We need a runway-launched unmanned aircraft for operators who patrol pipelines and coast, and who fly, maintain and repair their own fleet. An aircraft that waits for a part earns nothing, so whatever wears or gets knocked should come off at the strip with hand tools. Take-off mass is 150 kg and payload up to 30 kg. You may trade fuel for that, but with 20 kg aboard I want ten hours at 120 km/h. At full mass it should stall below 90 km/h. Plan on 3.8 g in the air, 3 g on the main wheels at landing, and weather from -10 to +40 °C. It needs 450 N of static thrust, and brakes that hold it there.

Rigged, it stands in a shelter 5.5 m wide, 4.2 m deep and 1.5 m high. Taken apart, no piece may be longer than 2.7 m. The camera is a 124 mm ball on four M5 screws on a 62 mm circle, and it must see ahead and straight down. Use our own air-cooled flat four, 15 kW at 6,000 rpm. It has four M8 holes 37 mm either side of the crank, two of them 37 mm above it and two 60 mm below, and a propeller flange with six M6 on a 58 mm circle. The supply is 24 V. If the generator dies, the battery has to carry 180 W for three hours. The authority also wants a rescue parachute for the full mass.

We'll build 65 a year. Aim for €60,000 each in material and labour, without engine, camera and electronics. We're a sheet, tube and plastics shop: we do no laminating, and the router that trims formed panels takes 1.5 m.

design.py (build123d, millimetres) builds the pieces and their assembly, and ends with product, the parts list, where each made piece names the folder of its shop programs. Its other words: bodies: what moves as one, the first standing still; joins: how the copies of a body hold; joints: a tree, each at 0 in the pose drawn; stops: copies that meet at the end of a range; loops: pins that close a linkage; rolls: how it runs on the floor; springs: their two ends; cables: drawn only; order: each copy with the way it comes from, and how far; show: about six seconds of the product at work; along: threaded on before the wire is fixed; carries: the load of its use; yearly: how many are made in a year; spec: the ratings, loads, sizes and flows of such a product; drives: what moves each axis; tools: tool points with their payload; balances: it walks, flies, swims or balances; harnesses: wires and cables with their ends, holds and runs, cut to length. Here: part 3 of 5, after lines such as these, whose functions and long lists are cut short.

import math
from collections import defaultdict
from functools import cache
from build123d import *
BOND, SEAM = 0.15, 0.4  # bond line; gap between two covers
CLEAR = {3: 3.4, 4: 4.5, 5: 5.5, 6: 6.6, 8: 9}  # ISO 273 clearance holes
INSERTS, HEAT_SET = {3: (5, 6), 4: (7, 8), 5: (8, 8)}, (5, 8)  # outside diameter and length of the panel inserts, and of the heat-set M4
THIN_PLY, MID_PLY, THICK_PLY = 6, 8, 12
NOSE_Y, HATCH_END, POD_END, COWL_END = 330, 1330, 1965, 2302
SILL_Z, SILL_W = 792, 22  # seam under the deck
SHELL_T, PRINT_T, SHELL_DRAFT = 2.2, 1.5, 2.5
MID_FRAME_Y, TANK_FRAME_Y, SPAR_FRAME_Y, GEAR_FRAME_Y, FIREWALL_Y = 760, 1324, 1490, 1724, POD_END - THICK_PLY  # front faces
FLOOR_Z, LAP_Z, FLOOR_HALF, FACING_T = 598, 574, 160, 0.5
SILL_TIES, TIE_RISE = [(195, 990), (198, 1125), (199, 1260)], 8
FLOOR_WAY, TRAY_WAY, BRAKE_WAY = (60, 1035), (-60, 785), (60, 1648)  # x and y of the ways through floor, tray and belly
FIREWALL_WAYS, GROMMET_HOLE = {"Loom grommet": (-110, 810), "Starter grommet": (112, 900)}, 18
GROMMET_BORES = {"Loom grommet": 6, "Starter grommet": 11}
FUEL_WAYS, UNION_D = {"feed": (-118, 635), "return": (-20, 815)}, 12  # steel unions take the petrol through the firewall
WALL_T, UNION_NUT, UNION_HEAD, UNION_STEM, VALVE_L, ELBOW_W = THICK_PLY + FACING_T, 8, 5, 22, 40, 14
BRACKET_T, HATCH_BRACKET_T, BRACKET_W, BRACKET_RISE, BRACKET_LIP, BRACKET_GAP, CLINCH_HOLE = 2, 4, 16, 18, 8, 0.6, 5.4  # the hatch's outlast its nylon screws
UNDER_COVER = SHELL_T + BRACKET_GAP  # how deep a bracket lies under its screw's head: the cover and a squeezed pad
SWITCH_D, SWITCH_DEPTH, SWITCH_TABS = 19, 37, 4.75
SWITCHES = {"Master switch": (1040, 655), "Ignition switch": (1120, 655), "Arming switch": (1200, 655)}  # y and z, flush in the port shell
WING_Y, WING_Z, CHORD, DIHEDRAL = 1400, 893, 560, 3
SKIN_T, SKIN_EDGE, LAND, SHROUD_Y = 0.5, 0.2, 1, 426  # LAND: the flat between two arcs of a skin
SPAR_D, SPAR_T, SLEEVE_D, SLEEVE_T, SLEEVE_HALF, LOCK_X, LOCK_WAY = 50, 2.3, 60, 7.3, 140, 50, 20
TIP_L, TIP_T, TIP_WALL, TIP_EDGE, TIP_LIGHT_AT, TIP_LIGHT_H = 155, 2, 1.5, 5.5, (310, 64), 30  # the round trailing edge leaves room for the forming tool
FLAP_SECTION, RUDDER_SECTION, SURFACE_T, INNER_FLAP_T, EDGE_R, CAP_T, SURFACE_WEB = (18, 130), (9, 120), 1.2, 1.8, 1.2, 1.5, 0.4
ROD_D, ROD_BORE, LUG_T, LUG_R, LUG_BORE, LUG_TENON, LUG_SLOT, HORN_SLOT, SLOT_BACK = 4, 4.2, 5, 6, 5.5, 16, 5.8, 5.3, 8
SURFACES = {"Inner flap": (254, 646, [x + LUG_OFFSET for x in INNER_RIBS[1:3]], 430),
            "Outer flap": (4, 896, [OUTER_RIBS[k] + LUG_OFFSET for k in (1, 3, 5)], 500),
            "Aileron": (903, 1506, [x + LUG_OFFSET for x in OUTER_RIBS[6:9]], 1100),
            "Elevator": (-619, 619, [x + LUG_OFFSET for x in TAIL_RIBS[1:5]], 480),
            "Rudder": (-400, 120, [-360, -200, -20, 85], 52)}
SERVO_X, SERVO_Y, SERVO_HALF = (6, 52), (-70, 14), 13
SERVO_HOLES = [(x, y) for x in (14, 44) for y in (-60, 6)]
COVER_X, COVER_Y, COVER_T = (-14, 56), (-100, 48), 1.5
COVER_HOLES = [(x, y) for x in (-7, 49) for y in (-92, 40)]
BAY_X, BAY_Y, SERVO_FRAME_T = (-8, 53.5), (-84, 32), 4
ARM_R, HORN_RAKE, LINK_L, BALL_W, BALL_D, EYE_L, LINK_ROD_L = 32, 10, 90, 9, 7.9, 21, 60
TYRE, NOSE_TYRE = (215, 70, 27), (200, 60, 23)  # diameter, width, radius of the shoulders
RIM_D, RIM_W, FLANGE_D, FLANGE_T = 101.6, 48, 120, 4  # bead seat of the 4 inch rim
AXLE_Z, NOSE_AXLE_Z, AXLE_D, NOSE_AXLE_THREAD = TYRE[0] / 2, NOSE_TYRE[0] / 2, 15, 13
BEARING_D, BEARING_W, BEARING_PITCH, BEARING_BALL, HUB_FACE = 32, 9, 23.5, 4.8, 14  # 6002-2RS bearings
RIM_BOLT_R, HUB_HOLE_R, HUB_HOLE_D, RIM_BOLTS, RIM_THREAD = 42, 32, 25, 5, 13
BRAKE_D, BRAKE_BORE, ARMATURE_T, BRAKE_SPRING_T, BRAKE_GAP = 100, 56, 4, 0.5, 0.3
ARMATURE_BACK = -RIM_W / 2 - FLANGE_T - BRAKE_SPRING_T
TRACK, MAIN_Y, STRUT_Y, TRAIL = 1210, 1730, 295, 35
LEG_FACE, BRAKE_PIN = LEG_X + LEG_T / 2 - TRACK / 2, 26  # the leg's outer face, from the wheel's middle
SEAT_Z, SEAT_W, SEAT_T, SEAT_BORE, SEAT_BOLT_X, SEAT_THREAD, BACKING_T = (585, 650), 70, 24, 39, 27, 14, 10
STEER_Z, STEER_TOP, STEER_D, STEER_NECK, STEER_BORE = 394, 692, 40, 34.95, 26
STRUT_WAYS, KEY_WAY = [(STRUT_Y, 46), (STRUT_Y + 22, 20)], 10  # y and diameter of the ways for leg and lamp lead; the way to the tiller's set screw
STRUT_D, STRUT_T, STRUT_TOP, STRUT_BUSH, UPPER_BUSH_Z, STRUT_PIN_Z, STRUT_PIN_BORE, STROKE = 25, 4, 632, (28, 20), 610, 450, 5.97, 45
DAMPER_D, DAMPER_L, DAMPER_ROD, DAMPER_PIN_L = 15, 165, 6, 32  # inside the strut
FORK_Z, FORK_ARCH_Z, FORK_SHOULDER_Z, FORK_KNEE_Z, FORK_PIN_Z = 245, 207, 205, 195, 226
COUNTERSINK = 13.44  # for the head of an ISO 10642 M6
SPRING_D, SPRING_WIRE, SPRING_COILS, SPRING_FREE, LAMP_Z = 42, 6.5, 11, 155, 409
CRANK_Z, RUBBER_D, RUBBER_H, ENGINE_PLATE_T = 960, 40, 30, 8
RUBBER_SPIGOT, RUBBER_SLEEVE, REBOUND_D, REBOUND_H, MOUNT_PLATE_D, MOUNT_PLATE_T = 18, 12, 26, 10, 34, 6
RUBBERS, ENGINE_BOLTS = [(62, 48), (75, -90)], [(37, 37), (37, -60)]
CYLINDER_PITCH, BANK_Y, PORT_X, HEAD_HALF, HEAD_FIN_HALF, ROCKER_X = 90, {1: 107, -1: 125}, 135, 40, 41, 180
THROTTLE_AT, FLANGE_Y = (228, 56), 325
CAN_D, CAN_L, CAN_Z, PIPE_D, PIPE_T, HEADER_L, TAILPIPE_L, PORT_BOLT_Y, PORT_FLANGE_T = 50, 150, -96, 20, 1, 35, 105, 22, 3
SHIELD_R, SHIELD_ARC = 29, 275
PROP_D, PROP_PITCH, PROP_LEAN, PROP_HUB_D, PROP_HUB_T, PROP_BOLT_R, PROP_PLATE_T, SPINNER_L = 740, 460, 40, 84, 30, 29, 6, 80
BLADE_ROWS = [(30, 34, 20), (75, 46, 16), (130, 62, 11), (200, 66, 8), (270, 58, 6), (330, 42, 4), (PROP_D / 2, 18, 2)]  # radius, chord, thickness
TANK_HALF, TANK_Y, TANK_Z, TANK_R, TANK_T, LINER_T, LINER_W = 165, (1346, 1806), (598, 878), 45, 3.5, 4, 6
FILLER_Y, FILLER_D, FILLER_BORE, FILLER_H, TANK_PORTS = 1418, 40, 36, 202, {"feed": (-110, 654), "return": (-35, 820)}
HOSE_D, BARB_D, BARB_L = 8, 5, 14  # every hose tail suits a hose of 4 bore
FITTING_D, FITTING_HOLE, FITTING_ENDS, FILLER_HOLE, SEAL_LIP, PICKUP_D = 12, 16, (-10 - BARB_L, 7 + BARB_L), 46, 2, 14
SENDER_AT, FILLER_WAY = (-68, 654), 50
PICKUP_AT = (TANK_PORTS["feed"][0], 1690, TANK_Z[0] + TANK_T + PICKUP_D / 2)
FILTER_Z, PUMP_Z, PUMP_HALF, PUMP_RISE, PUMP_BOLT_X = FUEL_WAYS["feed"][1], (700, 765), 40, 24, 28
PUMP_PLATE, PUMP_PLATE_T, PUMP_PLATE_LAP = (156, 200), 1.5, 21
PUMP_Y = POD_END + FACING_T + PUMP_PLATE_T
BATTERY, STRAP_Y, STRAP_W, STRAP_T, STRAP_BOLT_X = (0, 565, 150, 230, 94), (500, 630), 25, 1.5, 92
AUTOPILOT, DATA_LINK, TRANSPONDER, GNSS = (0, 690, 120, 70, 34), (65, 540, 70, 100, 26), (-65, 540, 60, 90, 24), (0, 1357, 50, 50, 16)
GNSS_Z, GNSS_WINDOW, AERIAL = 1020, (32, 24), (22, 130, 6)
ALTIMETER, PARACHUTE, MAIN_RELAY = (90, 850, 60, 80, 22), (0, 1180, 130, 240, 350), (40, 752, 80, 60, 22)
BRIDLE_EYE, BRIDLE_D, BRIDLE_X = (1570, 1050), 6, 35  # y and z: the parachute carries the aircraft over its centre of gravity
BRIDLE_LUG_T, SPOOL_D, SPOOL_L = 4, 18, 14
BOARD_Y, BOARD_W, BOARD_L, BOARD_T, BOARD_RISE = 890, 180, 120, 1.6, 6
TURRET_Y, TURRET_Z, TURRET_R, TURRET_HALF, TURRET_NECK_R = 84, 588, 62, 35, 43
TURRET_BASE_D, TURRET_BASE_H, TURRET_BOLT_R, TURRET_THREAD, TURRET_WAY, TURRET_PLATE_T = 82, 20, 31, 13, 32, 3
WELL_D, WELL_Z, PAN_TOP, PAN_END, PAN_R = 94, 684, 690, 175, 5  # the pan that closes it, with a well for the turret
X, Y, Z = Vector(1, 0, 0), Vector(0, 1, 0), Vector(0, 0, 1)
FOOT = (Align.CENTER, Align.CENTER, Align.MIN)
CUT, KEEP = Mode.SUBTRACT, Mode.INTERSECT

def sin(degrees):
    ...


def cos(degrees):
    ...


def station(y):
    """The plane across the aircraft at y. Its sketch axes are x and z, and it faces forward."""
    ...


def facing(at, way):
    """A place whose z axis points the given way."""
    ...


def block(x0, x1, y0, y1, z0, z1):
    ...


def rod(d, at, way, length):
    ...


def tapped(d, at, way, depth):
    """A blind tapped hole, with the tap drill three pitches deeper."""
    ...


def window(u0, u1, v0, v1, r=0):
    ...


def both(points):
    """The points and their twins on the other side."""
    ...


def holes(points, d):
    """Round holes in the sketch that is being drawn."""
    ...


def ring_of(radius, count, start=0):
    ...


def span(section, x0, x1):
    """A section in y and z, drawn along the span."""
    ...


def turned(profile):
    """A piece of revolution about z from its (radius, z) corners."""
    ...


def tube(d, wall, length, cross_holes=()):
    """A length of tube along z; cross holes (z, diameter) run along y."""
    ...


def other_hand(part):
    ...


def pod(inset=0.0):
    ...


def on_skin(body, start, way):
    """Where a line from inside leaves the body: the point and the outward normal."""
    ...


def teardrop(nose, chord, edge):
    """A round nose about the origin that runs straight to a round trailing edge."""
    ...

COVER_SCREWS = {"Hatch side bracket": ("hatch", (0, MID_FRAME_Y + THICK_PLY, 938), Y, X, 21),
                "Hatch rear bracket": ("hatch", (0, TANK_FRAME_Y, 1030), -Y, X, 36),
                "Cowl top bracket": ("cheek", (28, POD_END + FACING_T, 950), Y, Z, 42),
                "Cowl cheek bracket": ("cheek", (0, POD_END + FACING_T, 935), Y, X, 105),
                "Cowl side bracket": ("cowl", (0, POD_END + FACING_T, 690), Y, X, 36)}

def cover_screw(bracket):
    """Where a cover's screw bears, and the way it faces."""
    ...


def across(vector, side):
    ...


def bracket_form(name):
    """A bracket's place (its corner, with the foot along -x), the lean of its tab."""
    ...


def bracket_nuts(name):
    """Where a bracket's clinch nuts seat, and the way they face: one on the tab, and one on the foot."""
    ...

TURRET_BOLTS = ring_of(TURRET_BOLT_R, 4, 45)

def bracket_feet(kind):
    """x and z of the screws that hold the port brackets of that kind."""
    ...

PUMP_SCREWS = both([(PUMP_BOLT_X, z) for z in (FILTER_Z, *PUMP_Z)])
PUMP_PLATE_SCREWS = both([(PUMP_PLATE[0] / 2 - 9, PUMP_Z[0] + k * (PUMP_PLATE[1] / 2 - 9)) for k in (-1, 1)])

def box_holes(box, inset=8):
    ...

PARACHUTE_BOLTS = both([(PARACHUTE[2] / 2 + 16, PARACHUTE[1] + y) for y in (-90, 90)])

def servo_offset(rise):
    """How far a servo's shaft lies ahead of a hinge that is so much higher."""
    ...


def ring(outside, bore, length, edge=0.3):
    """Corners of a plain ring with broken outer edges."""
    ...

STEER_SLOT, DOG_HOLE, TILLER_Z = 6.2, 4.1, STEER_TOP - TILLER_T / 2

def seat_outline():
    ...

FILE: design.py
def make_steering_seat():
    with BuildPart() as seat:
        extrude(seat_outline(), amount=SEAT_T)
        Cylinder(SEAT_BORE / 2, SEAT_T, align=FOOT, mode=CUT)
        chamfer([edge for edge in seat.edges().filter_by(GeomType.CIRCLE) if edge.is_closed], 0.5)
        add([tapped(6, (x, NOSE_Y - STRUT_Y, SEAT_T / 2), -Y, SEAT_THREAD) for x in (SEAT_BOLT_X, -SEAT_BOLT_X)], mode=CUT)
    return seat.part


def make_seat_backing():
    """Behind the nose frame, under the seats' bolts. It spreads the leg's moment from the keel to the sills."""
    with BuildPart() as backing:
        with BuildSketch(station(NOSE_Y + THICK_PLY)) as outline:
            port = [(SEAT_W / 2 + 3, SEAT_Z[0]), (SEAT_W / 2 + 3, SEAT_Z[1] + SEAT_T), (21, STEER_TOP + 18), (14, SILL_Z + 18)]
            Polygon(*port, *[(-x, z) for x, z in port[::-1]], align=None)
            fillet(outline.vertices(), 6)
            add(window(-THICK_PLY / 2 - BOND, THICK_PLY / 2 + BOND, 500, FLOOR_Z - MID_PLY + BOND), mode=CUT)
            holes(both([(SEAT_BOLT_X, z + SEAT_T / 2) for z in SEAT_Z]), CLEAR[6])
            holes([(0, TILLER_Z)], KEY_WAY)
        extrude(amount=BACKING_T, dir=Y)
    return backing.part


def make_nose_spring():
    return tube(SPRING_D, SPRING_WIRE, STEER_Z - FORK_Z)


# ---------------------------------------------------------------- Engine frame, exhaust and propeller fittings

def make_engine_frame():
    with BuildPart() as frame:
        with BuildSketch(Plane.XZ) as outline:
            (x0, z0), (x1, z1) = RUBBERS
            port = [(x1 + 21, z1 - 20), (x0 + 19, z0 + 20)]
            Polygon(*port, *[(-x, z) for x, z in port[::-1]], align=None)
            fillet(outline.vertices(), 15)
            holes([(0, 0)], 84)
            holes(both(ENGINE_BOLTS), CLEAR[8])
            holes(both(RUBBERS), RUBBER_SPIGOT)
            add(window(-45, 45, -94, -76, 8), mode=CUT)
        extrude(amount=ENGINE_PLATE_T, dir=-Y)
    return frame.part


def make_mount_plate():
    """On the firewall's front. The mount's bolt is screwed through it, and stands as a stud."""
    with BuildPart() as plate:
        with BuildSketch():
            Circle(MOUNT_PLATE_D / 2)
            holes([(0, 0)], 8)
        extrude(amount=MOUNT_PLATE_T)
    return plate.part


def make_silencer_can():
    with BuildPart() as can:
        add(tube(CAN_D, PIPE_T, CAN_L))
        add([rod(PIPE_D, (0, 0, (CAN_L + side * CYLINDER_PITCH) / 2), Y, CAN_D) for side in (1, -1)], mode=CUT)
    return can.part


def silencer_disc(d, ways=(), way_d=0):
    with BuildPart() as disc:
        with BuildSketch():
            Circle(d / 2)
            if ways:
                holes(ways, way_d)
        extrude(amount=PIPE_T)
    return disc.part


def make_silencer_front():
    return silencer_disc(2 * SHIELD_R)


def make_silencer_back():
    return silencer_disc(2 * SHIELD_R, [(0, 0)], PIPE_D + 0.2)


def make_heat_shield():
    """Stands off the can on the rims of its ends, between it and the cowl."""
    with BuildPart() as shield:
        with BuildSketch(Plane.XZ):
            add(window(SHIELD_R, SHIELD_R + FACING_T, -CAN_L / 2 - PIPE_T, CAN_L / 2 + PIPE_T))
        revolve(axis=Axis.Z, revolution_arc=SHIELD_ARC)
    return shield.part


def make_exhaust_header():
    return tube(PIPE_D, PIPE_T, HEADER_L)


def make_tailpipe():
    return tube(PIPE_D, PIPE_T, TAILPIPE_L)


def make_exhaust_flange():
    with BuildPart() as flange:
        with BuildSketch():
            RectangleRounded(32, 2 * PORT_BOLT_Y + 16, 12)
            holes([(0, 0)], PIPE_D + 0.2)
            holes([(0, PORT_BOLT_Y), (0, -PORT_BOLT_Y)], CLEAR[5])
        extrude(amount=PORT_FLANGE_T)
    return flange.part


def make_propeller_plate():
    with BuildPart() as plate:
        with BuildSketch():
            Circle(PROP_HUB_D / 2)
            holes(ring_of(PROP_BOLT_R, 6), CLEAR[6])
            holes([(0, 0)], 5)
        extrude(amount=PROP_PLATE_T)
    return plate.part


def make_spinner():
    with BuildPart() as spinner:
        with BuildSketch(Plane.XZ):
            Ellipse(PROP_HUB_D / 2, SPINNER_L)
            Ellipse(PROP_HUB_D / 2 - 2, SPINNER_L - 2, mode=CUT)
            add(window(0, 8, 0, SPINNER_L - 2))
            add(window(CLEAR[5] / 2, PROP_HUB_D, 0, SPINNER_L), mode=KEEP)
            add(window(0, 5, 55, SPINNER_L), mode=CUT)
        revolve(axis=Axis.Z)
    return spinner.part


# ---------------------------------------------------------------- Bought units

def box_socket(box, x=0):
    return (x, box[3] / 2, box[4] / 2), Y, X


# Sockets of the bought units: the middle of the mouth, the way out, the way of the pin row, the plug.
SOCKETS = {"Servo": [((29, SERVO_Y[0], 0), -Y, X, "Micro-Fit 2x2")],
           "Throttle servo": [((58, THROTTLE_AT[0] + 10, THROTTLE_AT[1]), X, Y, "Micro-Fit 2x2")],
           "Engine": [((48, 13, -30), X, Z, "XT90"), ((-48, 22, -62), -X, Y, "Micro-Fit 2x2")],
           "Fuel valve": [((0, 36, -22), Y, X, "Micro-Fit 2x1")],
           "Level sender": [((0, 0, 24), Z, X, "Micro-Fit 2x2")],
           "Main relay": [((-MAIN_RELAY[2] / 2, 0, 12), -X, Y, "XT90"), ((15, 0, MAIN_RELAY[4]), Z, Y, "XT90"), ((-15, 0, MAIN_RELAY[4]), Z, Y, "XT60"),
                          ((32, 0, MAIN_RELAY[4]), Z, Y, "Micro-Fit 2x1")],
           "Aerial": [((0, 15, AERIAL[2] + 6), Z, X, "SMA")],
           "Fuel pump": [((0, PUMP_RISE + 21, 0), Y, X, "Micro-Fit 2x1")],
           "Battery": [((TRAY_WAY[0], BATTERY[3] / 2, 37.5), Y, X, "XT90")],
           "Autopilot": [(*box_socket(AUTOPILOT, 10), "Micro-Fit 2x10"), *[((x, -AUTOPILOT[3] / 2, 17), -Y, X, plug) for x, plug in
                         ((48, "Micro-Fit 2x2"), (-48, "Micro-Fit 2x3"))], ((AUTOPILOT[2] / 2, 0, 17), X, Y, "Micro-Fit 2x2"),
                         (*box_socket(AUTOPILOT, -24), "Micro-Fit 2x4"), ((-AUTOPILOT[2] / 2, 0, 17), -X, Y, "SMA")],
           "Data link": [(*box_socket(DATA_LINK), "Micro-Fit 2x2"), *[((x, -DATA_LINK[3] / 2, 13), -Y, X, plug) for x, plug in ((0, "Micro-Fit 2x1"), (18, "SMA"))]],
           "Transponder": [(*box_socket(TRANSPONDER), "Micro-Fit 2x3"), (*box_socket(TRANSPONDER, -20), "SMA")],
           "Satellite antenna": [((0, -GNSS[3] / 2, GNSS[4] / 2), -Y, X, "SMA")],
           "Radio altimeter": [((0, -ALTIMETER[3] / 2, 11), -Y, X, "Micro-Fit 2x2")],
           "Parachute": [((-25, -PARACHUTE[3] / 2, 190), -Y, X, "Micro-Fit 2x1")],
           "Turret base": [((0, 0, WELL_Z - TURRET_Z + 14), Z, X, "Micro-Fit 2x3")],
           "Landing light": [((0, -42, 27), Z, X, "Micro-Fit 2x1")],
           "Tip light": [((-8, 0, 0), -X, Y, "Micro-Fit 2x1")],
           "Air probe": [((0, 0, 14), Z, X, "Micro-Fit 2x2")],
           "Brake magnet": [((-56, 12, 5.5), Y, X, "Micro-Fit 2x1")]}


def socket_pockets(unit):
    pockets = []
    for at, out, row, plug in SOCKETS[unit]:
        w, h, deep = {"XT60": (16, 7.8, 8.5), "XT90": (21.5, 10.5, 10.5), "SMA": (7.5, 7.5, 6)}.get(plug) or (3 * int(plug.split("x")[1]) + 1.5, 7.5, 6.5)
        pocket = block(-w / 2, w / 2, -h / 2, h / 2, -deep, 1)
        if plug == "XT90":
            pocket -= [rod(4.5, (x, 0, -1), -Z, deep) for x in (-5.5, 5.5)]
        pockets.append(Plane(at, x_dir=row, z_dir=out).location * pocket)
    return pockets


def make_servo():
    with BuildPart() as case:
        add(block(*SERVO_X, *SERVO_Y, -SERVO_HALF, SERVO_HALF))
        fillet(case.edges().filter_by(Axis.X), 3)
        add(rod(8.1, (SERVO_X[0], 0, 0), X, 16), mode=CUT)
        add([rod(4, (x, y, side * SERVO_HALF), -Z * side, 9) for x, y in SERVO_HOLES for side in (1, -1)] + socket_pockets("Servo"), mode=CUT)
    return case.part


def make_servo_arm():
    """The servo's output shaft with its splined arm."""
    with BuildPart() as arm:
        add(span(Rot(0, 0, -90) * teardrop(8, ARM_R + 4.5, 4.5), -LUG_T / 2, LUG_T / 2))
        add(rod(8, (0, 0, 0), X, SERVO_X[0] + 16))
        add(rod(3, (-LUG_T, 0, -ARM_R), X, 2 * LUG_T), mode=CUT)
    return arm.part


def make_rod_end():
    with BuildPart() as body:
        add([rod(12, (-2.25, 0, 0), X, 4.5), rod(6.5, (0, 5, 0), Y, EYE_L - 5)])
        add(rod(3, (0, EYE_L, 0), -Y, 10), mode=CUT)
        Sphere(BALL_D / 2 + 0.03, rotation=(0, 90, 0), mode=CUT)
    return body.part


def make_rod_end_ball():
    with BuildPart() as ball:
        Sphere(BALL_D / 2, rotation=(0, 90, 0))
        add(rod(5, (-BALL_W / 2, 0, 0), X, BALL_W))
        add(rod(3.05, (-BALL_W / 2, 0, 0), X, BALL_W), mode=CUT)
    return ball.part


def make_link_rod():
    return turned([(0, 0), (0, -LINK_ROD_L), (1.5, -LINK_ROD_L), (1.5, 0)])


def tyre(d, width, shoulder):
    middle, deep = (d + RIM_D) / 4, (d - RIM_D) / 2
    with BuildPart() as piece:
        with BuildSketch(Plane.XZ):
            with Locations((middle, 0)):
                RectangleRounded(deep, width, shoulder)
            add(window(RIM_D / 2 - 0.3, middle, -RIM_W / 2, RIM_W / 2))  # the beads grip their seat
            with Locations((middle + 1, 0)):
                RectangleRounded(deep - 14, width - 14, shoulder - 6, mode=CUT)
            for side in (1, -1):
                add(window(0, FLANGE_D / 2 + 0.5, side * RIM_W / 2, side * width), mode=CUT)
                for turn in (0, 25):  # tread grooves
                    with Locations((d / 2 - shoulder * (1 - cos(turn)), side * (width / 2 - 2 - shoulder * (1 - sin(turn))))):
                        Rectangle(4, 2.5, rotation=side * turn, mode=CUT)
        revolve(axis=Axis.Z)
    return piece.part


def make_tyre():
    return tyre(*TYRE)


def make_nose_tyre():
    return tyre(*NOSE_TYRE)


def make_bearing_inner_ring():
    with BuildPart() as inner:
        add(tube(20.4, (20.4 - AXLE_D) / 2, BEARING_W))
        with Locations((0, 0, BEARING_W / 2)):
            Torus(BEARING_PITCH / 2, BEARING_BALL / 2 + 0.1, mode=CUT)
    return inner.part


def make_bearing_outer_ring():
    """With its two seals, and the row of balls that runs in the inner ring's groove."""
    with BuildPart() as outer:
        add(turned(ring(BEARING_D, 20.6, BEARING_W)))
        with Locations((0, 0, BEARING_W / 2)):
            Torus(BEARING_PITCH / 2, BEARING_BALL / 2)
    return outer.part


def make_port_brake_magnet():
    """Clamped between leg and axle collar; its pin in the leg takes the torque."""
    with BuildPart() as magnet:
        face, r, bore = ARMATURE_BACK - ARMATURE_T - BRAKE_GAP - LEG_FACE, BRAKE_D / 2, BRAKE_BORE / 2
        add(turned([(7.6, 0), (35, 0), (r, 6), (r, face), (bore, face), (bore, 4), (7.6, 4)]))
        add([rod(6, (0, BRAKE_PIN, 0), -Z, 10), block(-r - 10, -40, -6, 12, 0.5, 11)])
        add(socket_pockets("Brake magnet"), mode=CUT)
    return magnet.part


def make_starboard_brake_magnet():
    return other_hand(make_port_brake_magnet())


def brake_disc(thickness, screw_hole):
    with BuildPart() as disc:
        with BuildSketch():
            Circle(BRAKE_D / 2)
            holes([(0, 0)], BRAKE_BORE)
            holes(ring_of(RIM_BOLT_R, RIM_BOLTS), screw_hole)
        extrude(amount=thickness)
    return disc.part


BRAKE_RIVETS = ring_of(RIM_BOLT_R, RIM_BOLTS, 180)


def make_brake_armature():
    """It clears the heads of the rim screws, and is riveted to its spring halfway between them, so that the magnet can draw it across the gap."""
    with BuildPart() as armature:
        add(brake_disc(ARMATURE_T, 11))
        add([rod(4, (x, y, ARMATURE_T), Z, BRAKE_SPRING_T) for x, y in BRAKE_RIVETS])
    return armature.part


def make_brake_spring():
    """The rim screws clamp it to the wheel. It carries the brake's torque, and draws the armature back."""
    with BuildPart() as spring:
        add(brake_disc(BRAKE_SPRING_T, 5.2))
        add([rod(4.05, (x, y, 0), Z, BRAKE_SPRING_T) for x, y in BRAKE_RIVETS], mode=CUT)
    return spring.part


def make_nose_damper():
    """Its eye sits on the strut's pin."""
    with BuildPart() as body:
        add(rod(DAMPER_D, (0, 0, -8), Z, DAMPER_L + 8))
        add([rod(6.05, (0, -DAMPER_D, 0), Y, 2 * DAMPER_D), rod(DAMPER_ROD + 0.05, (0, 0, DAMPER_L), -Z, STROKE + 35)], mode=CUT)
    return body.part


def make_nose_damper_rod():
    with BuildPart() as piston:
        add([rod(DAMPER_ROD, (0, 0, 0), -Z, TILLER_Z - STRUT_PIN_Z - DAMPER_L + 30), rod(12, (-4, 0, 0), X, 8)])
        add(rod(6.05, (-4, 0, 0), X, 8), mode=CUT)
    return piston.part


def hose_tail(at, way):
    """A beaded tail, long enough for an ear clamp behind the bead."""
    r = BARB_D / 2
    return facing(at, way) * turned([(0, 0), (r, 0), (r, BARB_L - 4), (r + 0.3, BARB_L - 3.5), (r - 0.3, BARB_L), (0, BARB_L)])


def cylinder_stations(side):
    return [BANK_Y[side] + k * CYLINDER_PITCH / 2 for k in (-1, 1)]


FUEL_RAIL = {"feed": (20, 40, -75), "return": (-20, 40, -75)}  # under the crankcase, midway between the silencers


def make_engine():
    """Crankcase with sump, starter-generator, intake and throttle body."""
    y, z = THROTTLE_AT
    with BuildPart() as engine:
        add(block(-48, 48, 0, 215, -75, 48))
        fillet(engine.edges().filter_by(Axis.Y), 8)
        add(Rot(-90, 0, 0) * turned([(0, -34), (37, -34), (40, -31), (40, 215), (27, 250), (27, 300), (0, 300)]))
        add([block(-40, 40, 50, 150, -103, -75), rod(34, (0, 45, z), Y, 165), rod(28, (0, 210, z), Y, 40), rod(38, (0, 250, z), Y, 36)])
        for side in (1, -1):
            for at in cylinder_stations(side):
                with BuildLine():
                    FilletPolyline((0, at, z + 3), (side * 124, at, z + 3), (side * 124, at, HEAD_HALF), radius=12)
                with BuildSketch(Plane.YZ):
                    with Locations((at, z + 3)):
                        Circle(8)
                sweep()
        add(block(20, 58, y - 22, y + 42, z - 17, z - 10))  # shelf for the throttle servo
        add([rod(22, (0, y - 14, z), Y, 28), rod(6.1, (-14, y, z), X, 28), rod(25.1, (0, 200, 0), Y, 100)], mode=CUT)
        add([rod(8, (x, 0, h), Y, 16) for x, h in both(ENGINE_BOLTS)] + [rod(4, at, -Z, 12) for at in THROTTLE_BOLTS] + socket_pockets("Engine"), mode=CUT)
        add([hose_tail(at, -Z) for at in FUEL_RAIL.values()])
    return engine.part


THROTTLE_BOLTS = [(52, THROTTLE_AT[0] + y, THROTTLE_AT[1] - 7) for y in (-16, 36)]

def make_engine_cylinder():
    """Finned barrel and head, 52 bore by 40 stroke, with spark plug and pushrod tubes."""
    with BuildPart() as cylinder:
        add([rod(60, (48, 0, 0), X, 66), *[rod(80, (x, 0, 0), X, 2) for x in range(48, 112, 7)]])
        add(block(112, 158, -31, 31, -HEAD_HALF, HEAD_HALF))
        add([block(114, 156, -HEAD_FIN_HALF, HEAD_FIN_HALF, z - 1, z + 1) for z in range(-35, 36, 7)])
        add([rod(13, (147, 0, HEAD_HALF), Z, 20), *[rod(9, (48, y, -43), X, 68) for y in (-14, 14)]])
        add([rod(18, (PORT_X, 0, -HEAD_HALF), Z, 15), *[rod(5, (PORT_X, y, -HEAD_HALF), Z, 12) for y in (PORT_BOLT_Y, -PORT_BOLT_Y)]], mode=CUT)
    return cylinder.part


def make_rocker_cover():
    with BuildPart() as cover:
        add(block(158, ROCKER_X, -30, 30, -36, 36))
        fillet(cover.edges().filter_by(Axis.X), 12)
        fillet(cover.edges().group_by(Axis.X)[-1], 6)
    return cover.part


def make_crankshaft():
    """Its outer end, with the propeller flange: six M6 on a circle of 58, and a 16 mm pilot."""
    with BuildPart() as shaft:
        add(turned([(0, 200 - FLANGE_Y), (12.5, 200 - FLANGE_Y), (12.5, -24), (22, -24), (22, -12), (38, -12), (38, 0), (8, 0), (8, 19), (7, 20), (0, 20)]))
        add([rod(6, (x, y, 0), -Z, 12) for x, y in ring_of(PROP_BOLT_R, 6)], mode=CUT)
    return shaft.part


def make_throttle_butterfly():
    with BuildPart() as butterfly:
        add([rod(6, (-14, 0, 0), X, 30), block(16, 21, -1.5, 1.5, -2.5, 2.5), rod(21.4, (0, -0.6, 0), Y, 1.2)])
    return butterfly.part


def make_throttle_servo():
    y, z = THROTTLE_AT
    with BuildPart() as case:
        add([block(26, 58, y - 10, y + 30, z - 10, z + 8), block(46, 58, y - 21, y + 41, z - 10, z - 7)])
        add([rod(6.1, (26, y, z), X, 10), *[rod(CLEAR[4], at, -Z, 3) for at in THROTTLE_BOLTS], *socket_pockets("Throttle servo")], mode=CUT)
    return case.part


def make_throttle_servo_shaft():
    with BuildPart() as shaft:
        add([rod(11, (16.5, 0, 0), X, 9), rod(6, (25, 0, 0), X, 11)])
        add(block(16, 21.2, -1.53, 1.53, -2.6, 2.6), mode=CUT)
    return shaft.part


def make_propeller():
    with BuildPart() as blade:
        for r, chord, thick in BLADE_ROWS:
            with BuildSketch(Plane.YZ.offset(r)):
                Ellipse(chord / 2, thick / 2, rotation=min(math.degrees(math.atan(PROP_PITCH / (2 * math.pi * r))), 38))
        loft()
    with BuildPart() as propeller:
        Cylinder(PROP_HUB_D / 2, PROP_HUB_T, rotation=(0, 0, 90))
        with PolarLocations(0, 2):
            add(blade.part)
        Cylinder(8.05, PROP_HUB_T, mode=CUT)
        with PolarLocations(PROP_BOLT_R, 6):
            Cylinder(CLEAR[6] / 2, PROP_HUB_T, mode=CUT)
    return propeller.part


def make_engine_mount():
    """A cushion on a steel sleeve. Its spigot stands in the engine frame, and the bolt runs right through, so a torn cushion can't drop the engine."""
    r, spigot, end = RUBBER_D / 2, RUBBER_H + ENGINE_PLATE_T, RUBBER_H + ENGINE_PLATE_T + REBOUND_H
    return turned([(4.2, 0), (r, 0), (r, 2), (r - 2, RUBBER_H / 2), (r, RUBBER_H - 2), (r, RUBBER_H), (RUBBER_SPIGOT / 2, RUBBER_H), (RUBBER_SPIGOT / 2, spigot),
                   (RUBBER_SLEEVE / 2, spigot), (RUBBER_SLEEVE / 2, end), (4.2, end)])


def make_rebound_cushion():
    return turned(ring(REBOUND_D, RUBBER_SLEEVE, REBOUND_H, 1))


def inline_unit(d):
    """A round body on a tapped foot, with a hose tail at each end."""
    with BuildPart() as unit:
        add([rod(d, (-PUMP_HALF, PUMP_RISE, 0), X, 2 * PUMP_HALF), *[hose_tail((side * PUMP_HALF, PUMP_RISE, 0), X * side) for side in (1, -1)]])
        add(block(-PUMP_BOLT_X - 7, PUMP_BOLT_X + 7, 0, PUMP_RISE, -8, 8))
        add([rod(4, (x, 0, 0), Y, 10) for x in (PUMP_BOLT_X, -PUMP_BOLT_X)], mode=CUT)
    return unit.part


def make_fuel_filter():
    return inline_unit(40)


def make_fuel_pump():
    with BuildPart() as pump:
        add([inline_unit(34), block(-8, 8, PUMP_RISE, PUMP_RISE + 21, -7, 7)])
        add(socket_pockets("Fuel pump"), mode=CUT)
    return pump.part


def tank_stem(head):
    """A stem whose barb catches behind the tank's seal, under a head so high."""
    r, behind = FITTING_D / 2, -TANK_T - SEAL_LIP
    return turned([(0, -10), (r - 0.5, -10), (r + 0.6, behind), (r, behind), (r, SEAL_LIP), (10, SEAL_LIP), (10, head), (0, head)])


def make_tank_fitting():
    inner, outer = FITTING_ENDS
    with BuildPart() as fitting:
        add([tank_stem(outer - BARB_L), hose_tail((0, 0, inner + BARB_L), -Z), hose_tail((0, 0, outer - BARB_L), Z)])
        add(rod(3.4, (0, 0, inner), Z, outer - inner), mode=CUT)
    return fitting.part


def make_level_sender():
    with BuildPart() as sender:
        add(tank_stem(24))
        add(socket_pockets("Level sender"), mode=CUT)
    return sender.part


def make_fuel_valve():
    """On the tank's side of the firewall, with its stem through it. It shuts when the ignition is off."""
    with BuildPart() as valve:
        add([block(-11, 11, -11, 11, -VALVE_L, 0), rod(24, (0, 11, -22), Y, 25), rod(UNION_D, (0, 0, 0), Z, WALL_T + UNION_NUT), hose_tail((0, 0, -VALVE_L), -Z)])
        add(socket_pockets("Fuel valve"), mode=CUT)
    return valve.part


def make_fuel_elbow():
    """Its swivel nut clamps the valve to the firewall."""
    rise = PUMP_PLATE_T + PUMP_RISE
    with BuildPart() as elbow:
        add([lock_nut(UNION_D, 19, UNION_NUT + 4, UNION_NUT + 4), rod(ELBOW_W, (0, 0, UNION_NUT + 3), Z, rise - UNION_NUT + 3)])
        add([rod(9, (0, 0, rise), X, ELBOW_W / 2 + 1), hose_tail((ELBOW_W / 2 + 1, 0, rise), X)])
    return elbow.part


def make_return_valve():
    """A check valve in the firewall, so that the tank can't empty through the return hose."""
    with BuildPart() as valve:
        add([hex_bolt(UNION_D, UNION_STEM, 19, UNION_HEAD), hose_tail((0, 0, UNION_HEAD), Z), hose_tail((0, 0, -UNION_STEM), -Z)])
    return valve.part


def make_union_nut():
    return lock_nut(UNION_D, 18, 6, 6)


def tank_seal(stem, hole):
    """A top-hat grommet, whose wall the stem squeezes by a fifth."""
    r = hole / 2
    bore = r - (hole - stem) / 2 / 0.8
    return turned([(bore, -TANK_T - SEAL_LIP), (r, -TANK_T - SEAL_LIP), (r + 0.8, -TANK_T), (r, -TANK_T), (r, 0), (r + 2, 0), (r + 2, SEAL_LIP), (bore, SEAL_LIP)])


def make_fitting_seal():
    return tank_seal(FITTING_D, FITTING_HOLE)


def make_filler_seal():
    return tank_seal(FILLER_D, FILLER_HOLE)


def make_fuel_pick_up():
    """A weight that keeps the end of the pick-up hose on the tank's floor."""
    with BuildPart() as weight:
        add([turned([(0, -38), (5, -38), (PICKUP_D / 2, -36), (PICKUP_D / 2, -BARB_L - 2), (4, -BARB_L), (0, -BARB_L)]), hose_tail((0, 0, -BARB_L), Z)])
        add(rod(3.4, (0, 0, 0), -Z, 38), mode=CUT)
    return weight.part


def make_filler_neck():
    """Its two collars lie between the tank's seal and the deck's grommet; with the grommet out, it passes the deck."""
    r, bore, under = FILLER_D / 2, FILLER_BORE / 2, FILLER_H - 10
    return turned([(bore, -12), (r, -12), (r, SEAL_LIP), (r + 4, SEAL_LIP), (r + 4, 5), (r, 5), (r, under - 3), (r + 4, under - 3),
                   (r + 4, under), (r, under), (r, FILLER_H), (bore, FILLER_H)])


def make_filler_grommet():
    """Keeps spilt petrol out of the pod. It takes the deck's curve."""
    with BuildPart() as grommet:
        add(rod(FILLER_WAY + 5, (0, FILLER_Y, WING_Z), Z, 300))
        add(pod(-1.2), mode=KEEP)
        add(pod(SHELL_T + 1.2), mode=CUT)
        add((Pos(0, FILLER_Y, WING_Z) * tube(FILLER_WAY + 10, 5, 300) & pod()) - pod(SHELL_T), mode=CUT)
        add(rod(FILLER_D - 0.4, (0, FILLER_Y, WING_Z), Z, 300), mode=CUT)
    return grommet.part


def make_filler_cap():
    return turned([(1, -10), (FILLER_BORE / 2, -10), (FILLER_BORE / 2, 0), (26, 0), (24, 3), (1, 3)])


def equipment_box(unit, box, screw_hole=(4, 9)):
    _, _, w, l, h = box
    with BuildPart() as case:
        Box(w, l, h, align=FOOT)
        fillet(case.edges().filter_by(Axis.Z), 4)
        add([rod(screw_hole[0], (x, y, 0), Z, screw_hole[1]) for x, y in box_holes((0, 0, w, l, h)) if screw_hole] + socket_pockets(unit), mode=CUT)
    return case.part


def make_autopilot():
    return equipment_box("Autopilot", AUTOPILOT)


def make_data_link():
    return equipment_box("Data link", DATA_LINK)


def make_transponder():
    return equipment_box("Transponder", TRANSPONDER)


def make_satellite_antenna():
    return equipment_box("Satellite antenna", GNSS, None)


def make_radio_altimeter():
    return equipment_box("Radio altimeter", ALTIMETER, (CLEAR[4], ALTIMETER[4]))


def make_main_relay():
    return equipment_box("Main relay", MAIN_RELAY, (CLEAR[4], MAIN_RELAY[4]))


def make_aerial():
    """A flat dipole, which stands upright and radiates through the plastic shell."""
    (w, l, t), (x, y, z) = AERIAL, SOCKETS["Aerial"][0][0]
    with BuildPart() as aerial:
        extrude(window(-w / 2, w / 2, 0, l, 5), amount=t)
        add(rod(12, (x, y, 0), Z, z))
        add(socket_pockets("Aerial"), mode=CUT)
    return aerial.part


def make_battery():
    with BuildPart() as pack:
        Box(*BATTERY[2:], align=FOOT)
        fillet(pack.edges().filter_by(Axis.Y), 4)
        add(socket_pockets("Battery"), mode=CUT)
    return pack.part


def make_parachute():
    with BuildPart() as canister:
        Box(*PARACHUTE[2:], align=FOOT)
        fillet(canister.edges().filter_by(Axis.Z), 30)
        fillet(canister.edges().group_by(Axis.Z)[-1], 15)
        Box(PARACHUTE[2] + 52, PARACHUTE[3] - 36, 3, align=FOOT)
        add([rod(CLEAR[5], (x, y - PARACHUTE[1], 0), Z, 3) for x, y in PARACHUTE_BOLTS] + socket_pockets("Parachute"), mode=CUT)
    return canister.part


def make_panel_switch():
    r = SWITCH_D / 2
    with BuildPart() as switch:
        add(turned([(0, -30), (r - 1, -30), (r - 1, -16), (r, -16), (r, 0), (11, 0), (11, 1.2), (10.2, 2), (7.25, 2), (7.25, 2.3), (0, 2.3)]))
        add([block(x - 0.25, x + 0.25, -1.4, 1.4, -SWITCH_DEPTH, -30) for x in (-SWITCH_TABS, 0, SWITCH_TABS)])
    return switch.part


def make_switch_nut():
    return lock_nut(SWITCH_D, 22, 3, 3)


def make_turret_base():
    top = WELL_Z - TURRET_Z
    with BuildPart() as base:
        add([rod(TURRET_BASE_D, (0, 0, top), -Z, TURRET_BASE_H), rod(26, (0, 0, top), Z, 14)])
        add([rod(5, (x, y, top), -Z, TURRET_THREAD) for x, y in TURRET_BOLTS], mode=CUT)
        add([rod(40.1, (0, 0, top - TURRET_BASE_H), Z, 8), *socket_pockets("Turret base")], mode=CUT)
    return base.part


def make_turret_yoke():
    top = WELL_Z - TURRET_Z - TURRET_BASE_H - 0.5
    with BuildPart() as yoke:
        with BuildSketch(Plane.XZ):
            with BuildLine():
                cheek = CenterArc((0, 0), TURRET_R, -90, 90)
                neck = TangentArc(cheek @ 1, (TURRET_NECK_R, top), tangent=cheek % 1)
                Polyline(neck @ 1, (0, top), cheek @ 0)
            make_face()
        revolve(axis=Axis.Z)
        add(block(-TURRET_HALF - 1, TURRET_HALF + 1, -100, 100, -100, TURRET_R + 2), mode=CUT)
        add(rod(20.1, (-TURRET_HALF - 10, 0, 0), X, 2 * TURRET_HALF + 20), mode=CUT)
        add(rod(40, (0, 0, top), Z, 8.5))
    return yoke.part


TURRET_WINDOWS, TURRET_FACE = {"Thermal window": (22, 29), "Day window": (38, -18)}, 42  # diameter, height


def make_turret_ball():
    with BuildPart() as ball:
        Sphere(TURRET_R, rotation=(0, 90, 0))
        add(block(-TURRET_HALF, TURRET_HALF, -TURRET_FACE, 100, -100, 100), mode=KEEP)
        add(rod(20, (-TURRET_HALF - 10, 0, 0), X, 2 * TURRET_HALF + 20))
        add([rod(d, (0, -TURRET_FACE, z), Y, 6) for d, z in TURRET_WINDOWS.values()], mode=CUT)
    return ball.part


def turret_window(name):
    d, z = TURRET_WINDOWS[name]
    with BuildPart() as glass:
        add(rod(d, (0, 3 - TURRET_FACE, z), Y, 3))
    return glass.part


def make_thermal_window():
    return turret_window("Thermal window")


def make_day_window():
    return turret_window("Day window")


def make_landing_light():
    """The lamp with its band clamp."""
    with BuildPart() as lamp:
        Cylinder(STEER_D / 2 + 3, 22)
        add(Rot(90, 0, 0) * turned([(0, 18), (10, 18), (26, 36), (28, 62), (25, 62), (25, 58), (0, 58)]))
        add(block(-6, 6, -49, -35, 15, 27))
        Cylinder(STEER_D / 2, 60, mode=CUT)
        add(socket_pockets("Landing light"), mode=CUT)
    return lamp.part


def make_landing_light_lens():
    return turned([(0, 58), (25, 58), (25, 62), (14, 65), (0, 66)])


def make_tip_light():
    with BuildPart() as light:
        for x, long, high in ((0, 46, 11), (14, 38, 10.5), (25, 22, 8), (TIP_LIGHT_H, 8, 3)):
            with BuildSketch(Plane.YZ.offset(x)):
                Ellipse(long, high)
        loft()
        add(rod(13.6, (0, 0, 0), -X, 8))
        add(socket_pockets("Tip light"), mode=CUT)
    return light.part


def make_air_probe():
    with BuildPart() as probe:
        with BuildSketch():
            SlotOverall(60, 26, rotation=90)
        extrude(amount=-2)
        with BuildSketch():
            Ellipse(3.5, 11)
        extrude(amount=-58)
        add([rod(15, (0, 0, 0), Z, 14), Pos(0, 14, -58) * Rot(90, 0, 0) * turned([(0, 0), (4.5, 0), (4.5, 130), (2, 140), (1, 140), (1, 120), (0, 120)])])
        add(socket_pockets("Air probe"), mode=CUT)
    return probe.part


# ---------------------------------------------------------------- Standard parts

def screw(standard, d, length):
    """ISO 4762 cap screw or ISO 7380 button screw."""
    head, high, key = {"ISO4762": {3: (5.5, 3, 2.5), 4: (7, 4, 3), 5: (8.5, 5, 4), 6: (10, 6, 5), 8: (13, 8, 6)},
                       "ISO7380": {4: (7.6, 2.2, 2.5), 5: (9.5, 2.75, 3), 6: (10.5, 3.3, 4), 8: (14, 4.4, 5)}}[standard][d]
    crown = [(head / 2, high)] if standard == "ISO4762" else [(head / 2, 0.15 * high), (0.4 * head, 0.65 * high), (0.65 * key, high)]
    with BuildPart() as piece:
        add(turned([(0, -length), (d / 2, -length), (d / 2, 0), (head / 2, 0), *crown, (0, high)]))
        with BuildSketch(Plane.XY.offset(high)):
            RegularPolygon(key / 2, 6, major_radius=False)
        extrude(amount=-0.55 * high, mode=CUT)
    return piece.part


def lock_nut(d, flats, hexagon, high):
    with BuildPart() as nut:
        with BuildSketch():
            RegularPolygon(flats / 2, 6, major_radius=False)
        extrude(amount=hexagon)
        Cylinder(0.46 * flats, high, align=FOOT)
        Cylinder(d / 2, high, align=FOOT, mode=CUT)
    return nut.part


def hex_bolt(d, length, flats, high):
    with BuildPart() as bolt:
        with BuildSketch():
            RegularPolygon(flats / 2, 6, major_radius=False)
        extrude(amount=high)
        add(rod(d, (0, 0, 0), -Z, length))
    return bolt.part


def make_hatch_shear_screw():
    with BuildPart() as piece:
        add([screw("ISO7380", 4, 10), rod(11, (0, 0, 0), Z, 0.8)])
    return piece.part


def make_axle_screw():
    """ISO 10642 M6 x 16, about the top of its head."""
    with BuildPart() as piece:
        add(turned([(0, -16), (3, -16), (3, 3 - COUNTERSINK / 2), (COUNTERSINK / 2, 0), (0, 0)]))
        with BuildSketch():
            RegularPolygon(2, 6, major_radius=False)
        extrude(amount=-2.2, mode=CUT)
    return piece.part


def make_exhaust_bolt():
    return hex_bolt(5, 12, 8, 3.5)


def make_mount_bolt():
    return hex_bolt(8, 80, 13, 5.3)


def make_lock_nut():
    return lock_nut(6, 10, 5.2, 7)


def make_lock_nut_m8():
    return lock_nut(8, 13, 6.8, 9.2)


def make_jam_nut():
    return lock_nut(3, 5.5, 2.4, 2.4)


def make_axle_nut():
    return lock_nut(12, 18, 10.8, 14.4)


WASHER_T, LARGE_WASHER_T = 1.6, 2


def make_washer_m8():
    return tube(16, 3.8, WASHER_T)


def make_large_washer():
    return tube(24, 7.8, LARGE_WASHER_T)


def make_clinch_nut():
    return turned([(2, -0.9), (CLINCH_HOLE / 2, -0.9), (CLINCH_HOLE / 2, 0), (3.95, 0), (3.95, 2), (2, 2)])


def make_axle_washer():
    """Small enough to bear on a bearing's inner ring only."""
    return tube(20, 2.45, 2)


def insert(d, size=None):
    outside, length = size or INSERTS[d]
    return turned([(d / 2, -length), (outside / 2, -length), (outside / 2, 0), (d / 2, 0)])


def make_heat_set_insert():
    return insert(4, HEAT_SET)


def make_tiller_set_screw():
    """ISO 4028, about the shoulder of its dog."""
    return turned([(0, -3.2), (2, -3.2), (2, 0), (3, 0), (3, 8.8), (0, 8.8)])


def dowel(length):
    return turned([(0, 0), (2.4, 0), (3, 0.6), (3, length - 0.6), (2.4, length), (0, length)])


def make_strut_pin():
    return dowel(STEER_D)


def make_damper_pin():
    return dowel(DAMPER_PIN_L)


def make_hinge_bush():
    return tube(LUG_BORE, (LUG_BORE - ROD_D) / 2 - 0.03, 4)


def make_strut_bush():
    return tube(STRUT_BUSH[0], (STRUT_BUSH[0] - STRUT_D) / 2 - 0.04, STRUT_BUSH[1])


def make_steering_bush():
    bore = STEER_NECK / 2 + 0.1  # play for the cold
    return turned([(bore, -2), (23.5, -2), (23.5, 0), (SEAT_BORE / 2, 0), (SEAT_BORE / 2, SEAT_T), (bore, SEAT_T)])


def make_board_spacer():
    return tube(6, 1.4, BOARD_RISE)


def make_cover_pad():
    return tube(12, 3.9, 0.7)


def make_deck_plug():
    r = LOCK_WAY / 2 + 0.3
    return turned([(0, -6), (r - 1, -6), (r + 0.6, -SHELL_T - 1), (r, -SHELL_T - 0.5), (r, 0), (r + 2.5, 0), (r, 1), (0, 1)])


def make_tie_mount():
    with BuildPart() as mount:
        Box(19, 19, 1.5, align=FOOT)
        Box(8, 6, 4.5, align=FOOT)
        add(block(-2.5, 2.5, -3, 3, 1.5, 3.2), mode=CUT)
    return mount.part


def grommet(name):
    r, bore = GROMMET_HOLE / 2, GROMMET_BORES[name] / 2
    return turned([(bore, -2), (r, -2), (r + 1.2, 0), (r, 0), (r, WALL_T), (r + 3, WALL_T), (r + 3, WALL_T + 2), (bore, WALL_T + 2)])


# ---------------------------------------------------------------- Where each copy goes, what holds it, and the order of assembly

PLACES, BODIES = defaultdict(list), {"airframe": []}
JOINS, JOINTS, LOOPS, DRIVES, STOPS, SPRINGS = [], [], [], [], [], []
SIDES = {1: "Port", -1: "Starboard"}
# The engine shakes everything, so each screw is locked: by compound, by a lock nut, or next to plastics by a nylon patch.
SCREWS = {"Cover screw, lock patch": ("ISO7380", 4, 8), "Equipment screw, thread lock": ("ISO7380", 4, 12), "Frame screw, thread lock": ("ISO4762", 4, 20),
          "Link screw, thread lock": ("ISO4762", 3, 14), "Board screw, thread lock": ("ISO4762", 3, 12), "Short screw, thread lock": ("ISO7380", 5, 10),
          "Long screw, thread lock": ("ISO7380", 5, 16), "Turret screw, lock patch": ("ISO7380", 5, 16), "Spinner screw, thread lock": ("ISO4762", 5, 60),
          "Seat bolt, thread lock": ("ISO4762", 6, 30), "Propeller bolt, thread lock": ("ISO4762", 6, 45), "Engine bolt, thread lock": ("ISO7380", 8, 22),
          "Inner leg bolt, thread lock": ("ISO7380", 8, 60), "Outer leg bolt, thread lock": ("ISO7380", 8, 70), "Wing bolt, lock patch": ("ISO4762", 8, 25),
          "Throttle screw, thread lock": ("ISO4762", 4, 8), "Case screw, thread lock": ("ISO7380", 4, 30),
          "Tail bolt": ("ISO7380", 6, 45), "Boom screw, lock patch": ("ISO7380", 6, 12), "Bridle bolt": ("ISO4762", 8, 35)}


def sided(place, side, flat="x"):
    """The place on that side, for a piece that is symmetric across the named axis of its own (or mirrored, across x)."""
    if side > 0:
        return place
    plane = Plane(place)
    return Plane(across(plane.origin, -1), x_dir=across(plane.x_dir, -1) * (-1 if flat == "x" else 1), z_dir=across(plane.z_dir, -1) * (-1 if flat == "z" else 1)).location


def put(piece, place=Location(), side=1, flat="x", body="airframe"):
    PLACES[piece].append(sided(place, side, flat))
    name = f"{piece}-{len(PLACES[piece])}"
    BODIES.setdefault(body, []).append(name)
    return name


def point(place, at=(0, 0, 0), side=1):
    return [round(v, 3) for v in across((place * Pos(*at)).position, side)]


def way_of(place, way, side=1):
    return [round(v, 6) for v in across((place * Pos(*way)).position - place.position, side)]


def step(copies, way=Z, travel=60):
    return {"put": [copies] if isinstance(copies, str) else list(copies), "from": list(way), "travel": travel}


def group(name, steps, way=None, travel=0):
    """A sub-assembly built aside, and put in if a way is given."""
    return [{"group": name, "steps": steps}] + ([step("@" + name, way, travel)] if way is not None else [])


def join(kind, host, *copies):
    JOINS.extend([copy, host, kind] for copy in copies)


def hinge(name, on, at, axis, limits=None, **more):
    JOINTS.append({"name": name, "type": "hinge", "on": on, "moves": name, "at": at, "axis": list(axis), **({"range": list(limits)} if limits else {}), **more})


SERVOS, TIES, PADS = {}, defaultdict(list), []


def tie_mounts(host, normal, along, loom, spots):
    """Cable tie mounts bonded to a face, for the named loom."""
    mounts = [put("Tie mount", Plane(at, x_dir=along, z_dir=normal).location) for at in spots]
    join("glue", host, *mounts)
    TIES[loom] += [{"tie": mount, "at": list(Vector(at) + normal * TIE_RISE), "along": list(along)} for mount, at in zip(mounts, spots)]
    return step(mounts, normal, 15)


def linkage(name, shaft, turn, reach, side, speed):
    """A servo at shaft, its arm turned so far, and the link that reaches from the arm to a horn of the same length: a parallelogram."""
    near = shaft * Pos(-(LUG_T + BALL_W) / 2, ARM_R * sin(turn), -ARM_R * cos(turn)) * Rot(math.degrees(math.atan2(reach[1], reach[0])), 0, 0)
    far, arm_body, link_body, axis = near * Pos(0, LINK_L, 0) * Rot(180, 0, 0), name + " servo", name + " link", way_of(shaft, X * side, side)
    case, arm = put("Servo", shaft, side, "z"), put("Servo arm", shaft * Rot(turn, 0, 0), side, "y", arm_body)
    eyes = [put("Rod end", end, side, body=link_body) for end in (near, far)]
    balls = [put("Rod end ball", end, side, body=body) for end, body in ((near, arm_body), (far, name))]
    link = put("Link rod", near * Pos(0, (LINK_L - LINK_ROD_L) / 2, 0) * Rot(90, 0, 0), side, body=link_body)
    nuts = [step(put("Jam nut", end * facing((0, EYE_L, 0), Y), side, body=link_body), way_of(end, -Y, side), 15) for end in (near, far)]
    heads = [-X, X if name == "steering" else -X]
    screws = [put("Link screw, thread lock", end * facing(head * BALL_W / 2, head), side, body=body) for end, head, body in zip((near, far), heads, (arm_body, name))]
    hinge(arm_body, "airframe", point(shaft, side=side), axis)
    hinge(link_body, arm_body, point(near, side=side), axis)
    LOOPS.append({"between": [link_body, name], "at": point(far, side=side), "axis": axis})
    DRIVES.append({"joint": name, "by": [case, arm], "rated": 8, "peak": 14, "speed": speed, "brake": False})  # speed as the autopilot limits it
    SERVOS[name] = case
    ends = [step([eye, ball], way_of(end, -Y, side), 15) for eye, ball, end in zip(eyes, balls, (near, far))]
    fitting = group(link_body, [step(link), *nuts, *ends], way_of(shaft, Z if name == "steering" else -Z, side), 40)
    return [case, arm], fitting + [step(copy, way_of(shaft, head, side), 16) for copy, head in zip(screws, heads)]


def control_surface(name, kind, line, side, droop, rise, limits, speed, hosts, floor=()):
    """A surface on the hinge line, with its servo. Gives the steps that line the servo's bay, that hang the surface, and that fit and link the servo."""
    x0, x1, hinges, horn_x = SURFACES[kind]
    pose, rudder, ahead = line * Rot(-droop, 0, 0), kind == "Rudder", servo_offset(rise)
    along, aft, down = (way_of(line, way, side) for way in (X, Y, -Z))
    leaf, pin = put(kind, pose, side, "z", name), put(kind + " rod", pose, side, "z", name)
    lever = put("Rudder horn" if rudder else "Surface horn", pose * Pos(horn_x, 0, 0), side, body=name)
    caps = [put("Rudder end cap" if rudder else "Surface end cap", pose * Pos(x, 0, 0), side, body=name) for x in (x0 - CAP_T / 2, x1 + CAP_T / 2)]
    bushes = [put("Hinge bush", line * facing((x - 2, 0, 0), X), side) for x in hinges]
    join("glue", leaf, lever, *caps)  # the caps are bedded in silicone, and peel off to free the rod
    join("glue", caps[0], pin)
    hinge(name, "airframe", point(line, (hinges[0], 0, 0), side), along if rudder else way_of(line, X * side, side), limits)  # positive: up, or to port
    shaft = line * Pos(horn_x, -ahead, -rise)
    bay = shaft * Pos(0, 0, -SERVO_HALF)
    begin = [step(leaf), step(lever, way_of(pose, -Z, side), 50), step(caps[1], along, 10)]
    finish = [step(pin, way_of(line, -X, side), x1 - x0 + 10), step(caps[0], way_of(line, -X, side), 10)]
    if rudder:
        lining = [put("Heat-set insert", bay * facing((x, y, 0), -Z), side) for x, y in COVER_HOLES]
        join("press", floor[0], *lining)  # melted in with a hot iron
        JOINS.extend([bush, host, "glue"] for bush, host in zip(bushes, hosts))
        lined, hung = [step(lining, down, 12)], [step(bushes, along, 8), *group(name, begin, aft, 60), *finish]
    else:
        lugs = [put("Hinge lug", line * Pos(x, 0, 0), side) for x in hinges]
        frame = put("Servo frame", bay * Pos(0, 0, SKIN_T + SERVO_FRAME_T / 2), side, "z")
        join("glue", floor[0], frame)
        join("glue", hosts[0], *lugs)
        JOINS.extend([lug, rib, "glue"] for lug, rib in zip(lugs, hosts[1:]))
        JOINS.extend([bush, lug, "press"] for bush, lug in zip(bushes, lugs))
        eyes = [s for lug, bush in zip(lugs, bushes) for s in group("bushed " + lug, [step(lug), step(bush, along, 8)], way_of(line, -Y, side), 40)]
        lined, hung = [step(frame, aft, 200)], group(name, begin + eyes + finish, aft, 70)
    servo, linked = linkage(name, shaft, HORN_RAKE - droop, (ahead, rise), side, speed)
    cover = put("Servo cover", bay * Pos(0, 0, -COVER_T / 2), side, "z")
    inner, outer = ([put("Cover screw, lock patch", bay * facing((x, y, -COVER_T), -Z), side) for x, y in spots] for spots in (SERVO_HOLES, COVER_HOLES))
    return lined, hung, [*group(name + " drive", [step(servo), step(cover, down, 40), step(inner, down, 12)], down, 45), step(outer, down, 12), *linked]


def through_bolts(piece, places, grip, side):
    """Bolts with lock nuts, which work in shear and are only done up snug; each place is the middle of the grip."""
    bolts, nuts = [put(piece, at * Pos(0, 0, grip / 2), side) for at in places], [put("Lock nut", at * facing((0, 0, -grip / 2), -Z), side) for at in places]
    return [step(bolts, way_of(places[0], Z, side), grip + 20), step(nuts, way_of(places[0], -Z, side), 20)]


def brackets(host, *names):
    """The steps that bond a cover's brackets to their frame, and those that will screw the cover to them."""
    fitted, screws = [], []
    for name in names:
        (at, way), place = cover_screw(name), bracket_form(name)[0]
        kind = "Hatch shear screw, self-locking" if name.startswith("Hatch") else "Cover screw, lock patch"
        for side in (1, -1) if at.X > 1 else (1,):
            copy, pad = put(name, place, side, "y"), put("Cover pad", facing(at - way * UNDER_COVER, way), side)
            nuts = {put("Clinch nut", place * facing(seat, out), side): way_of(place, out, side) for seat, out in bracket_nuts(name)}
            join("glue", copy, host, pad)
            join("press", copy, *nuts)  # self-clinching
            fitted += group("nutted " + copy, [step(copy), *[step(nut, out, 8) for nut, out in nuts.items()]], COVER_SCREWS[name][2], 60)
            PADS.append(step(pad, across(way, side), 15))
            screws.append(step(put(kind, facing(at, way), side), across(way, side), 15))
    return fitted, screws


def lay_out_tank(tank):
    """The steps that put the pick-up, seals, fittings and sender in the tank, and the one that puts its filler in."""
    ports, top = [facing((x, TANK_Y[1], z), Y) for x, z in (*TANK_PORTS.values(), SENDER_AT)], Pos(0, FILLER_Y, TANK_Z[1])
    seals = [put("Fitting seal", at) for at in ports] + [put("Filler seal", top)]
    fittings = [put(piece, at) for piece, at in zip(("Tank fitting", "Tank fitting", "Level sender", "Filler neck"), (*ports, top))]
    pickup = put("Fuel pick-up", facing(PICKUP_AT, Y))
    join("rests", tank, pickup)  # on the end of its hose
    join("press", tank, *seals)  # the seals are pushed in by hand, and the stems squeeze them
    JOINS.extend([fitting, seal, "press"] for fitting, seal in zip(fittings, seals))
    dropped = {"put": [pickup], "path": [[0, 0, TANK_PORTS["feed"][1] - PICKUP_AT[2]], [0, 160, 0]]}
    return [step(tank), dropped, step(seals[:-1], Y, 15), step(seals[-1], Z, 15), step(fittings[:-1], Y, 35)], step(fittings[-1])


def lay_out_firewall(firewall, facing_, cowl_brackets):
    """Filter and pumps sit on a plate that comes off from the engine's side, and opens the way to the tank's fittings and the valves."""
    back, rubbers = POD_END + FACING_T, both([(x, CRANK_Z + z) for x, z in RUBBERS])
    aft, ahead = lambda x, z: Plane((x, back, z), x_dir=X, z_dir=Y).location, lambda x, z: facing((x, FIREWALL_Y, z), -Y)
    potted, plates = [put("Insert M4", facing((x, POD_END, z), Y)) for x, z in PUMP_PLATE_SCREWS], [put("Mount plate", ahead(*at)) for at in rubbers]
    join("glue", firewall, *potted, *plates)
    units = [put(piece, Pos(0, PUMP_Y, z)) for piece, z in zip(("Fuel filter", "Fuel pump", "Fuel pump"), (FILTER_Z, *PUMP_Z))]
    plate = [step(put("Pump plate")), step(units, Y), step([put("Cover screw, lock patch", facing((x, back, z), -Y)) for x, z in PUMP_SCREWS], -Y, 15)]
    valves = [step(put("Fuel valve", aft(*FUEL_WAYS["feed"]) * Pos(0, 0, -WALL_T) * Rot(0, 0, 180)), -Y), step(put("Fuel elbow", aft(*FUEL_WAYS["feed"])), Y),
              step(put("Return valve", aft(*FUEL_WAYS["return"])), Y), step(put("Union nut, thread lock", ahead(*FUEL_WAYS["return"])), -Y)]
    return [step(firewall), step(potted, Y, 15), step(facing_, Y), step([put(name, aft(*at) * Pos(0, 0, -WALL_T)) for name, at in FIREWALL_WAYS.items()], Y, 25),
            *valves, *cowl_brackets, step([put("Frame screw, thread lock", ahead(*at)) for at in both(bracket_feet("Cowl"))], -Y),
            step(plates, -Y), step([put("Mount bolt, thread lock", ahead(*at) * Pos(0, 0, MOUNT_PLATE_T)) for at in rubbers], -Y, 90),
            step([put("Engine mount", aft(*at)) for at in rubbers], Y, 70),
            *group("pump plate", plate, Y, 40), step([put("Cover screw, lock patch", facing((x, PUMP_Y, z), Y)) for x, z in PUMP_PLATE_SCREWS], Y, 15)]


def lay_out_wing_box(sleeve, pin_sleeve, saddles):
    """The centre sleeve with the parachute's anchor, between its saddles."""
    lugs, half = [put("Bridle lug", Pos((SPOOL_L + BRIDLE_LUG_T) / 2, 0, 0), side) for side in SIDES], SPOOL_L / 2 + BRIDLE_LUG_T
    on_bolt = lambda piece, x, way: put(piece, facing((x, *BRIDLE_EYE), way))
    for lug in lugs:
        join("glue", lug, sleeve, pin_sleeve)
    return [step(sleeve), step(lugs[0], X, SLEEVE_HALF), step(lugs[1], -X, SLEEVE_HALF), step(on_bolt("Bridle spool", -SPOOL_L / 2, X)),
            step(on_bolt("Bridle bolt", half, X), X), step(on_bolt("Lock nut M8", -half, -X), -X), step(saddles[0], X), step(saddles[1], -X)]


def lay_out_switches():
    steps = []
    for name, at in SWITCHES.items():
        button = facing(*on_skin(pod(), (0, *at), X))
        steps += [step(put(name, button), way_of(button, Z), 45), step(put("Switch nut", button * facing((0, 0, -SHELL_T - 0.2), -Z)), way_of(button, -Z), 45)]
    return steps
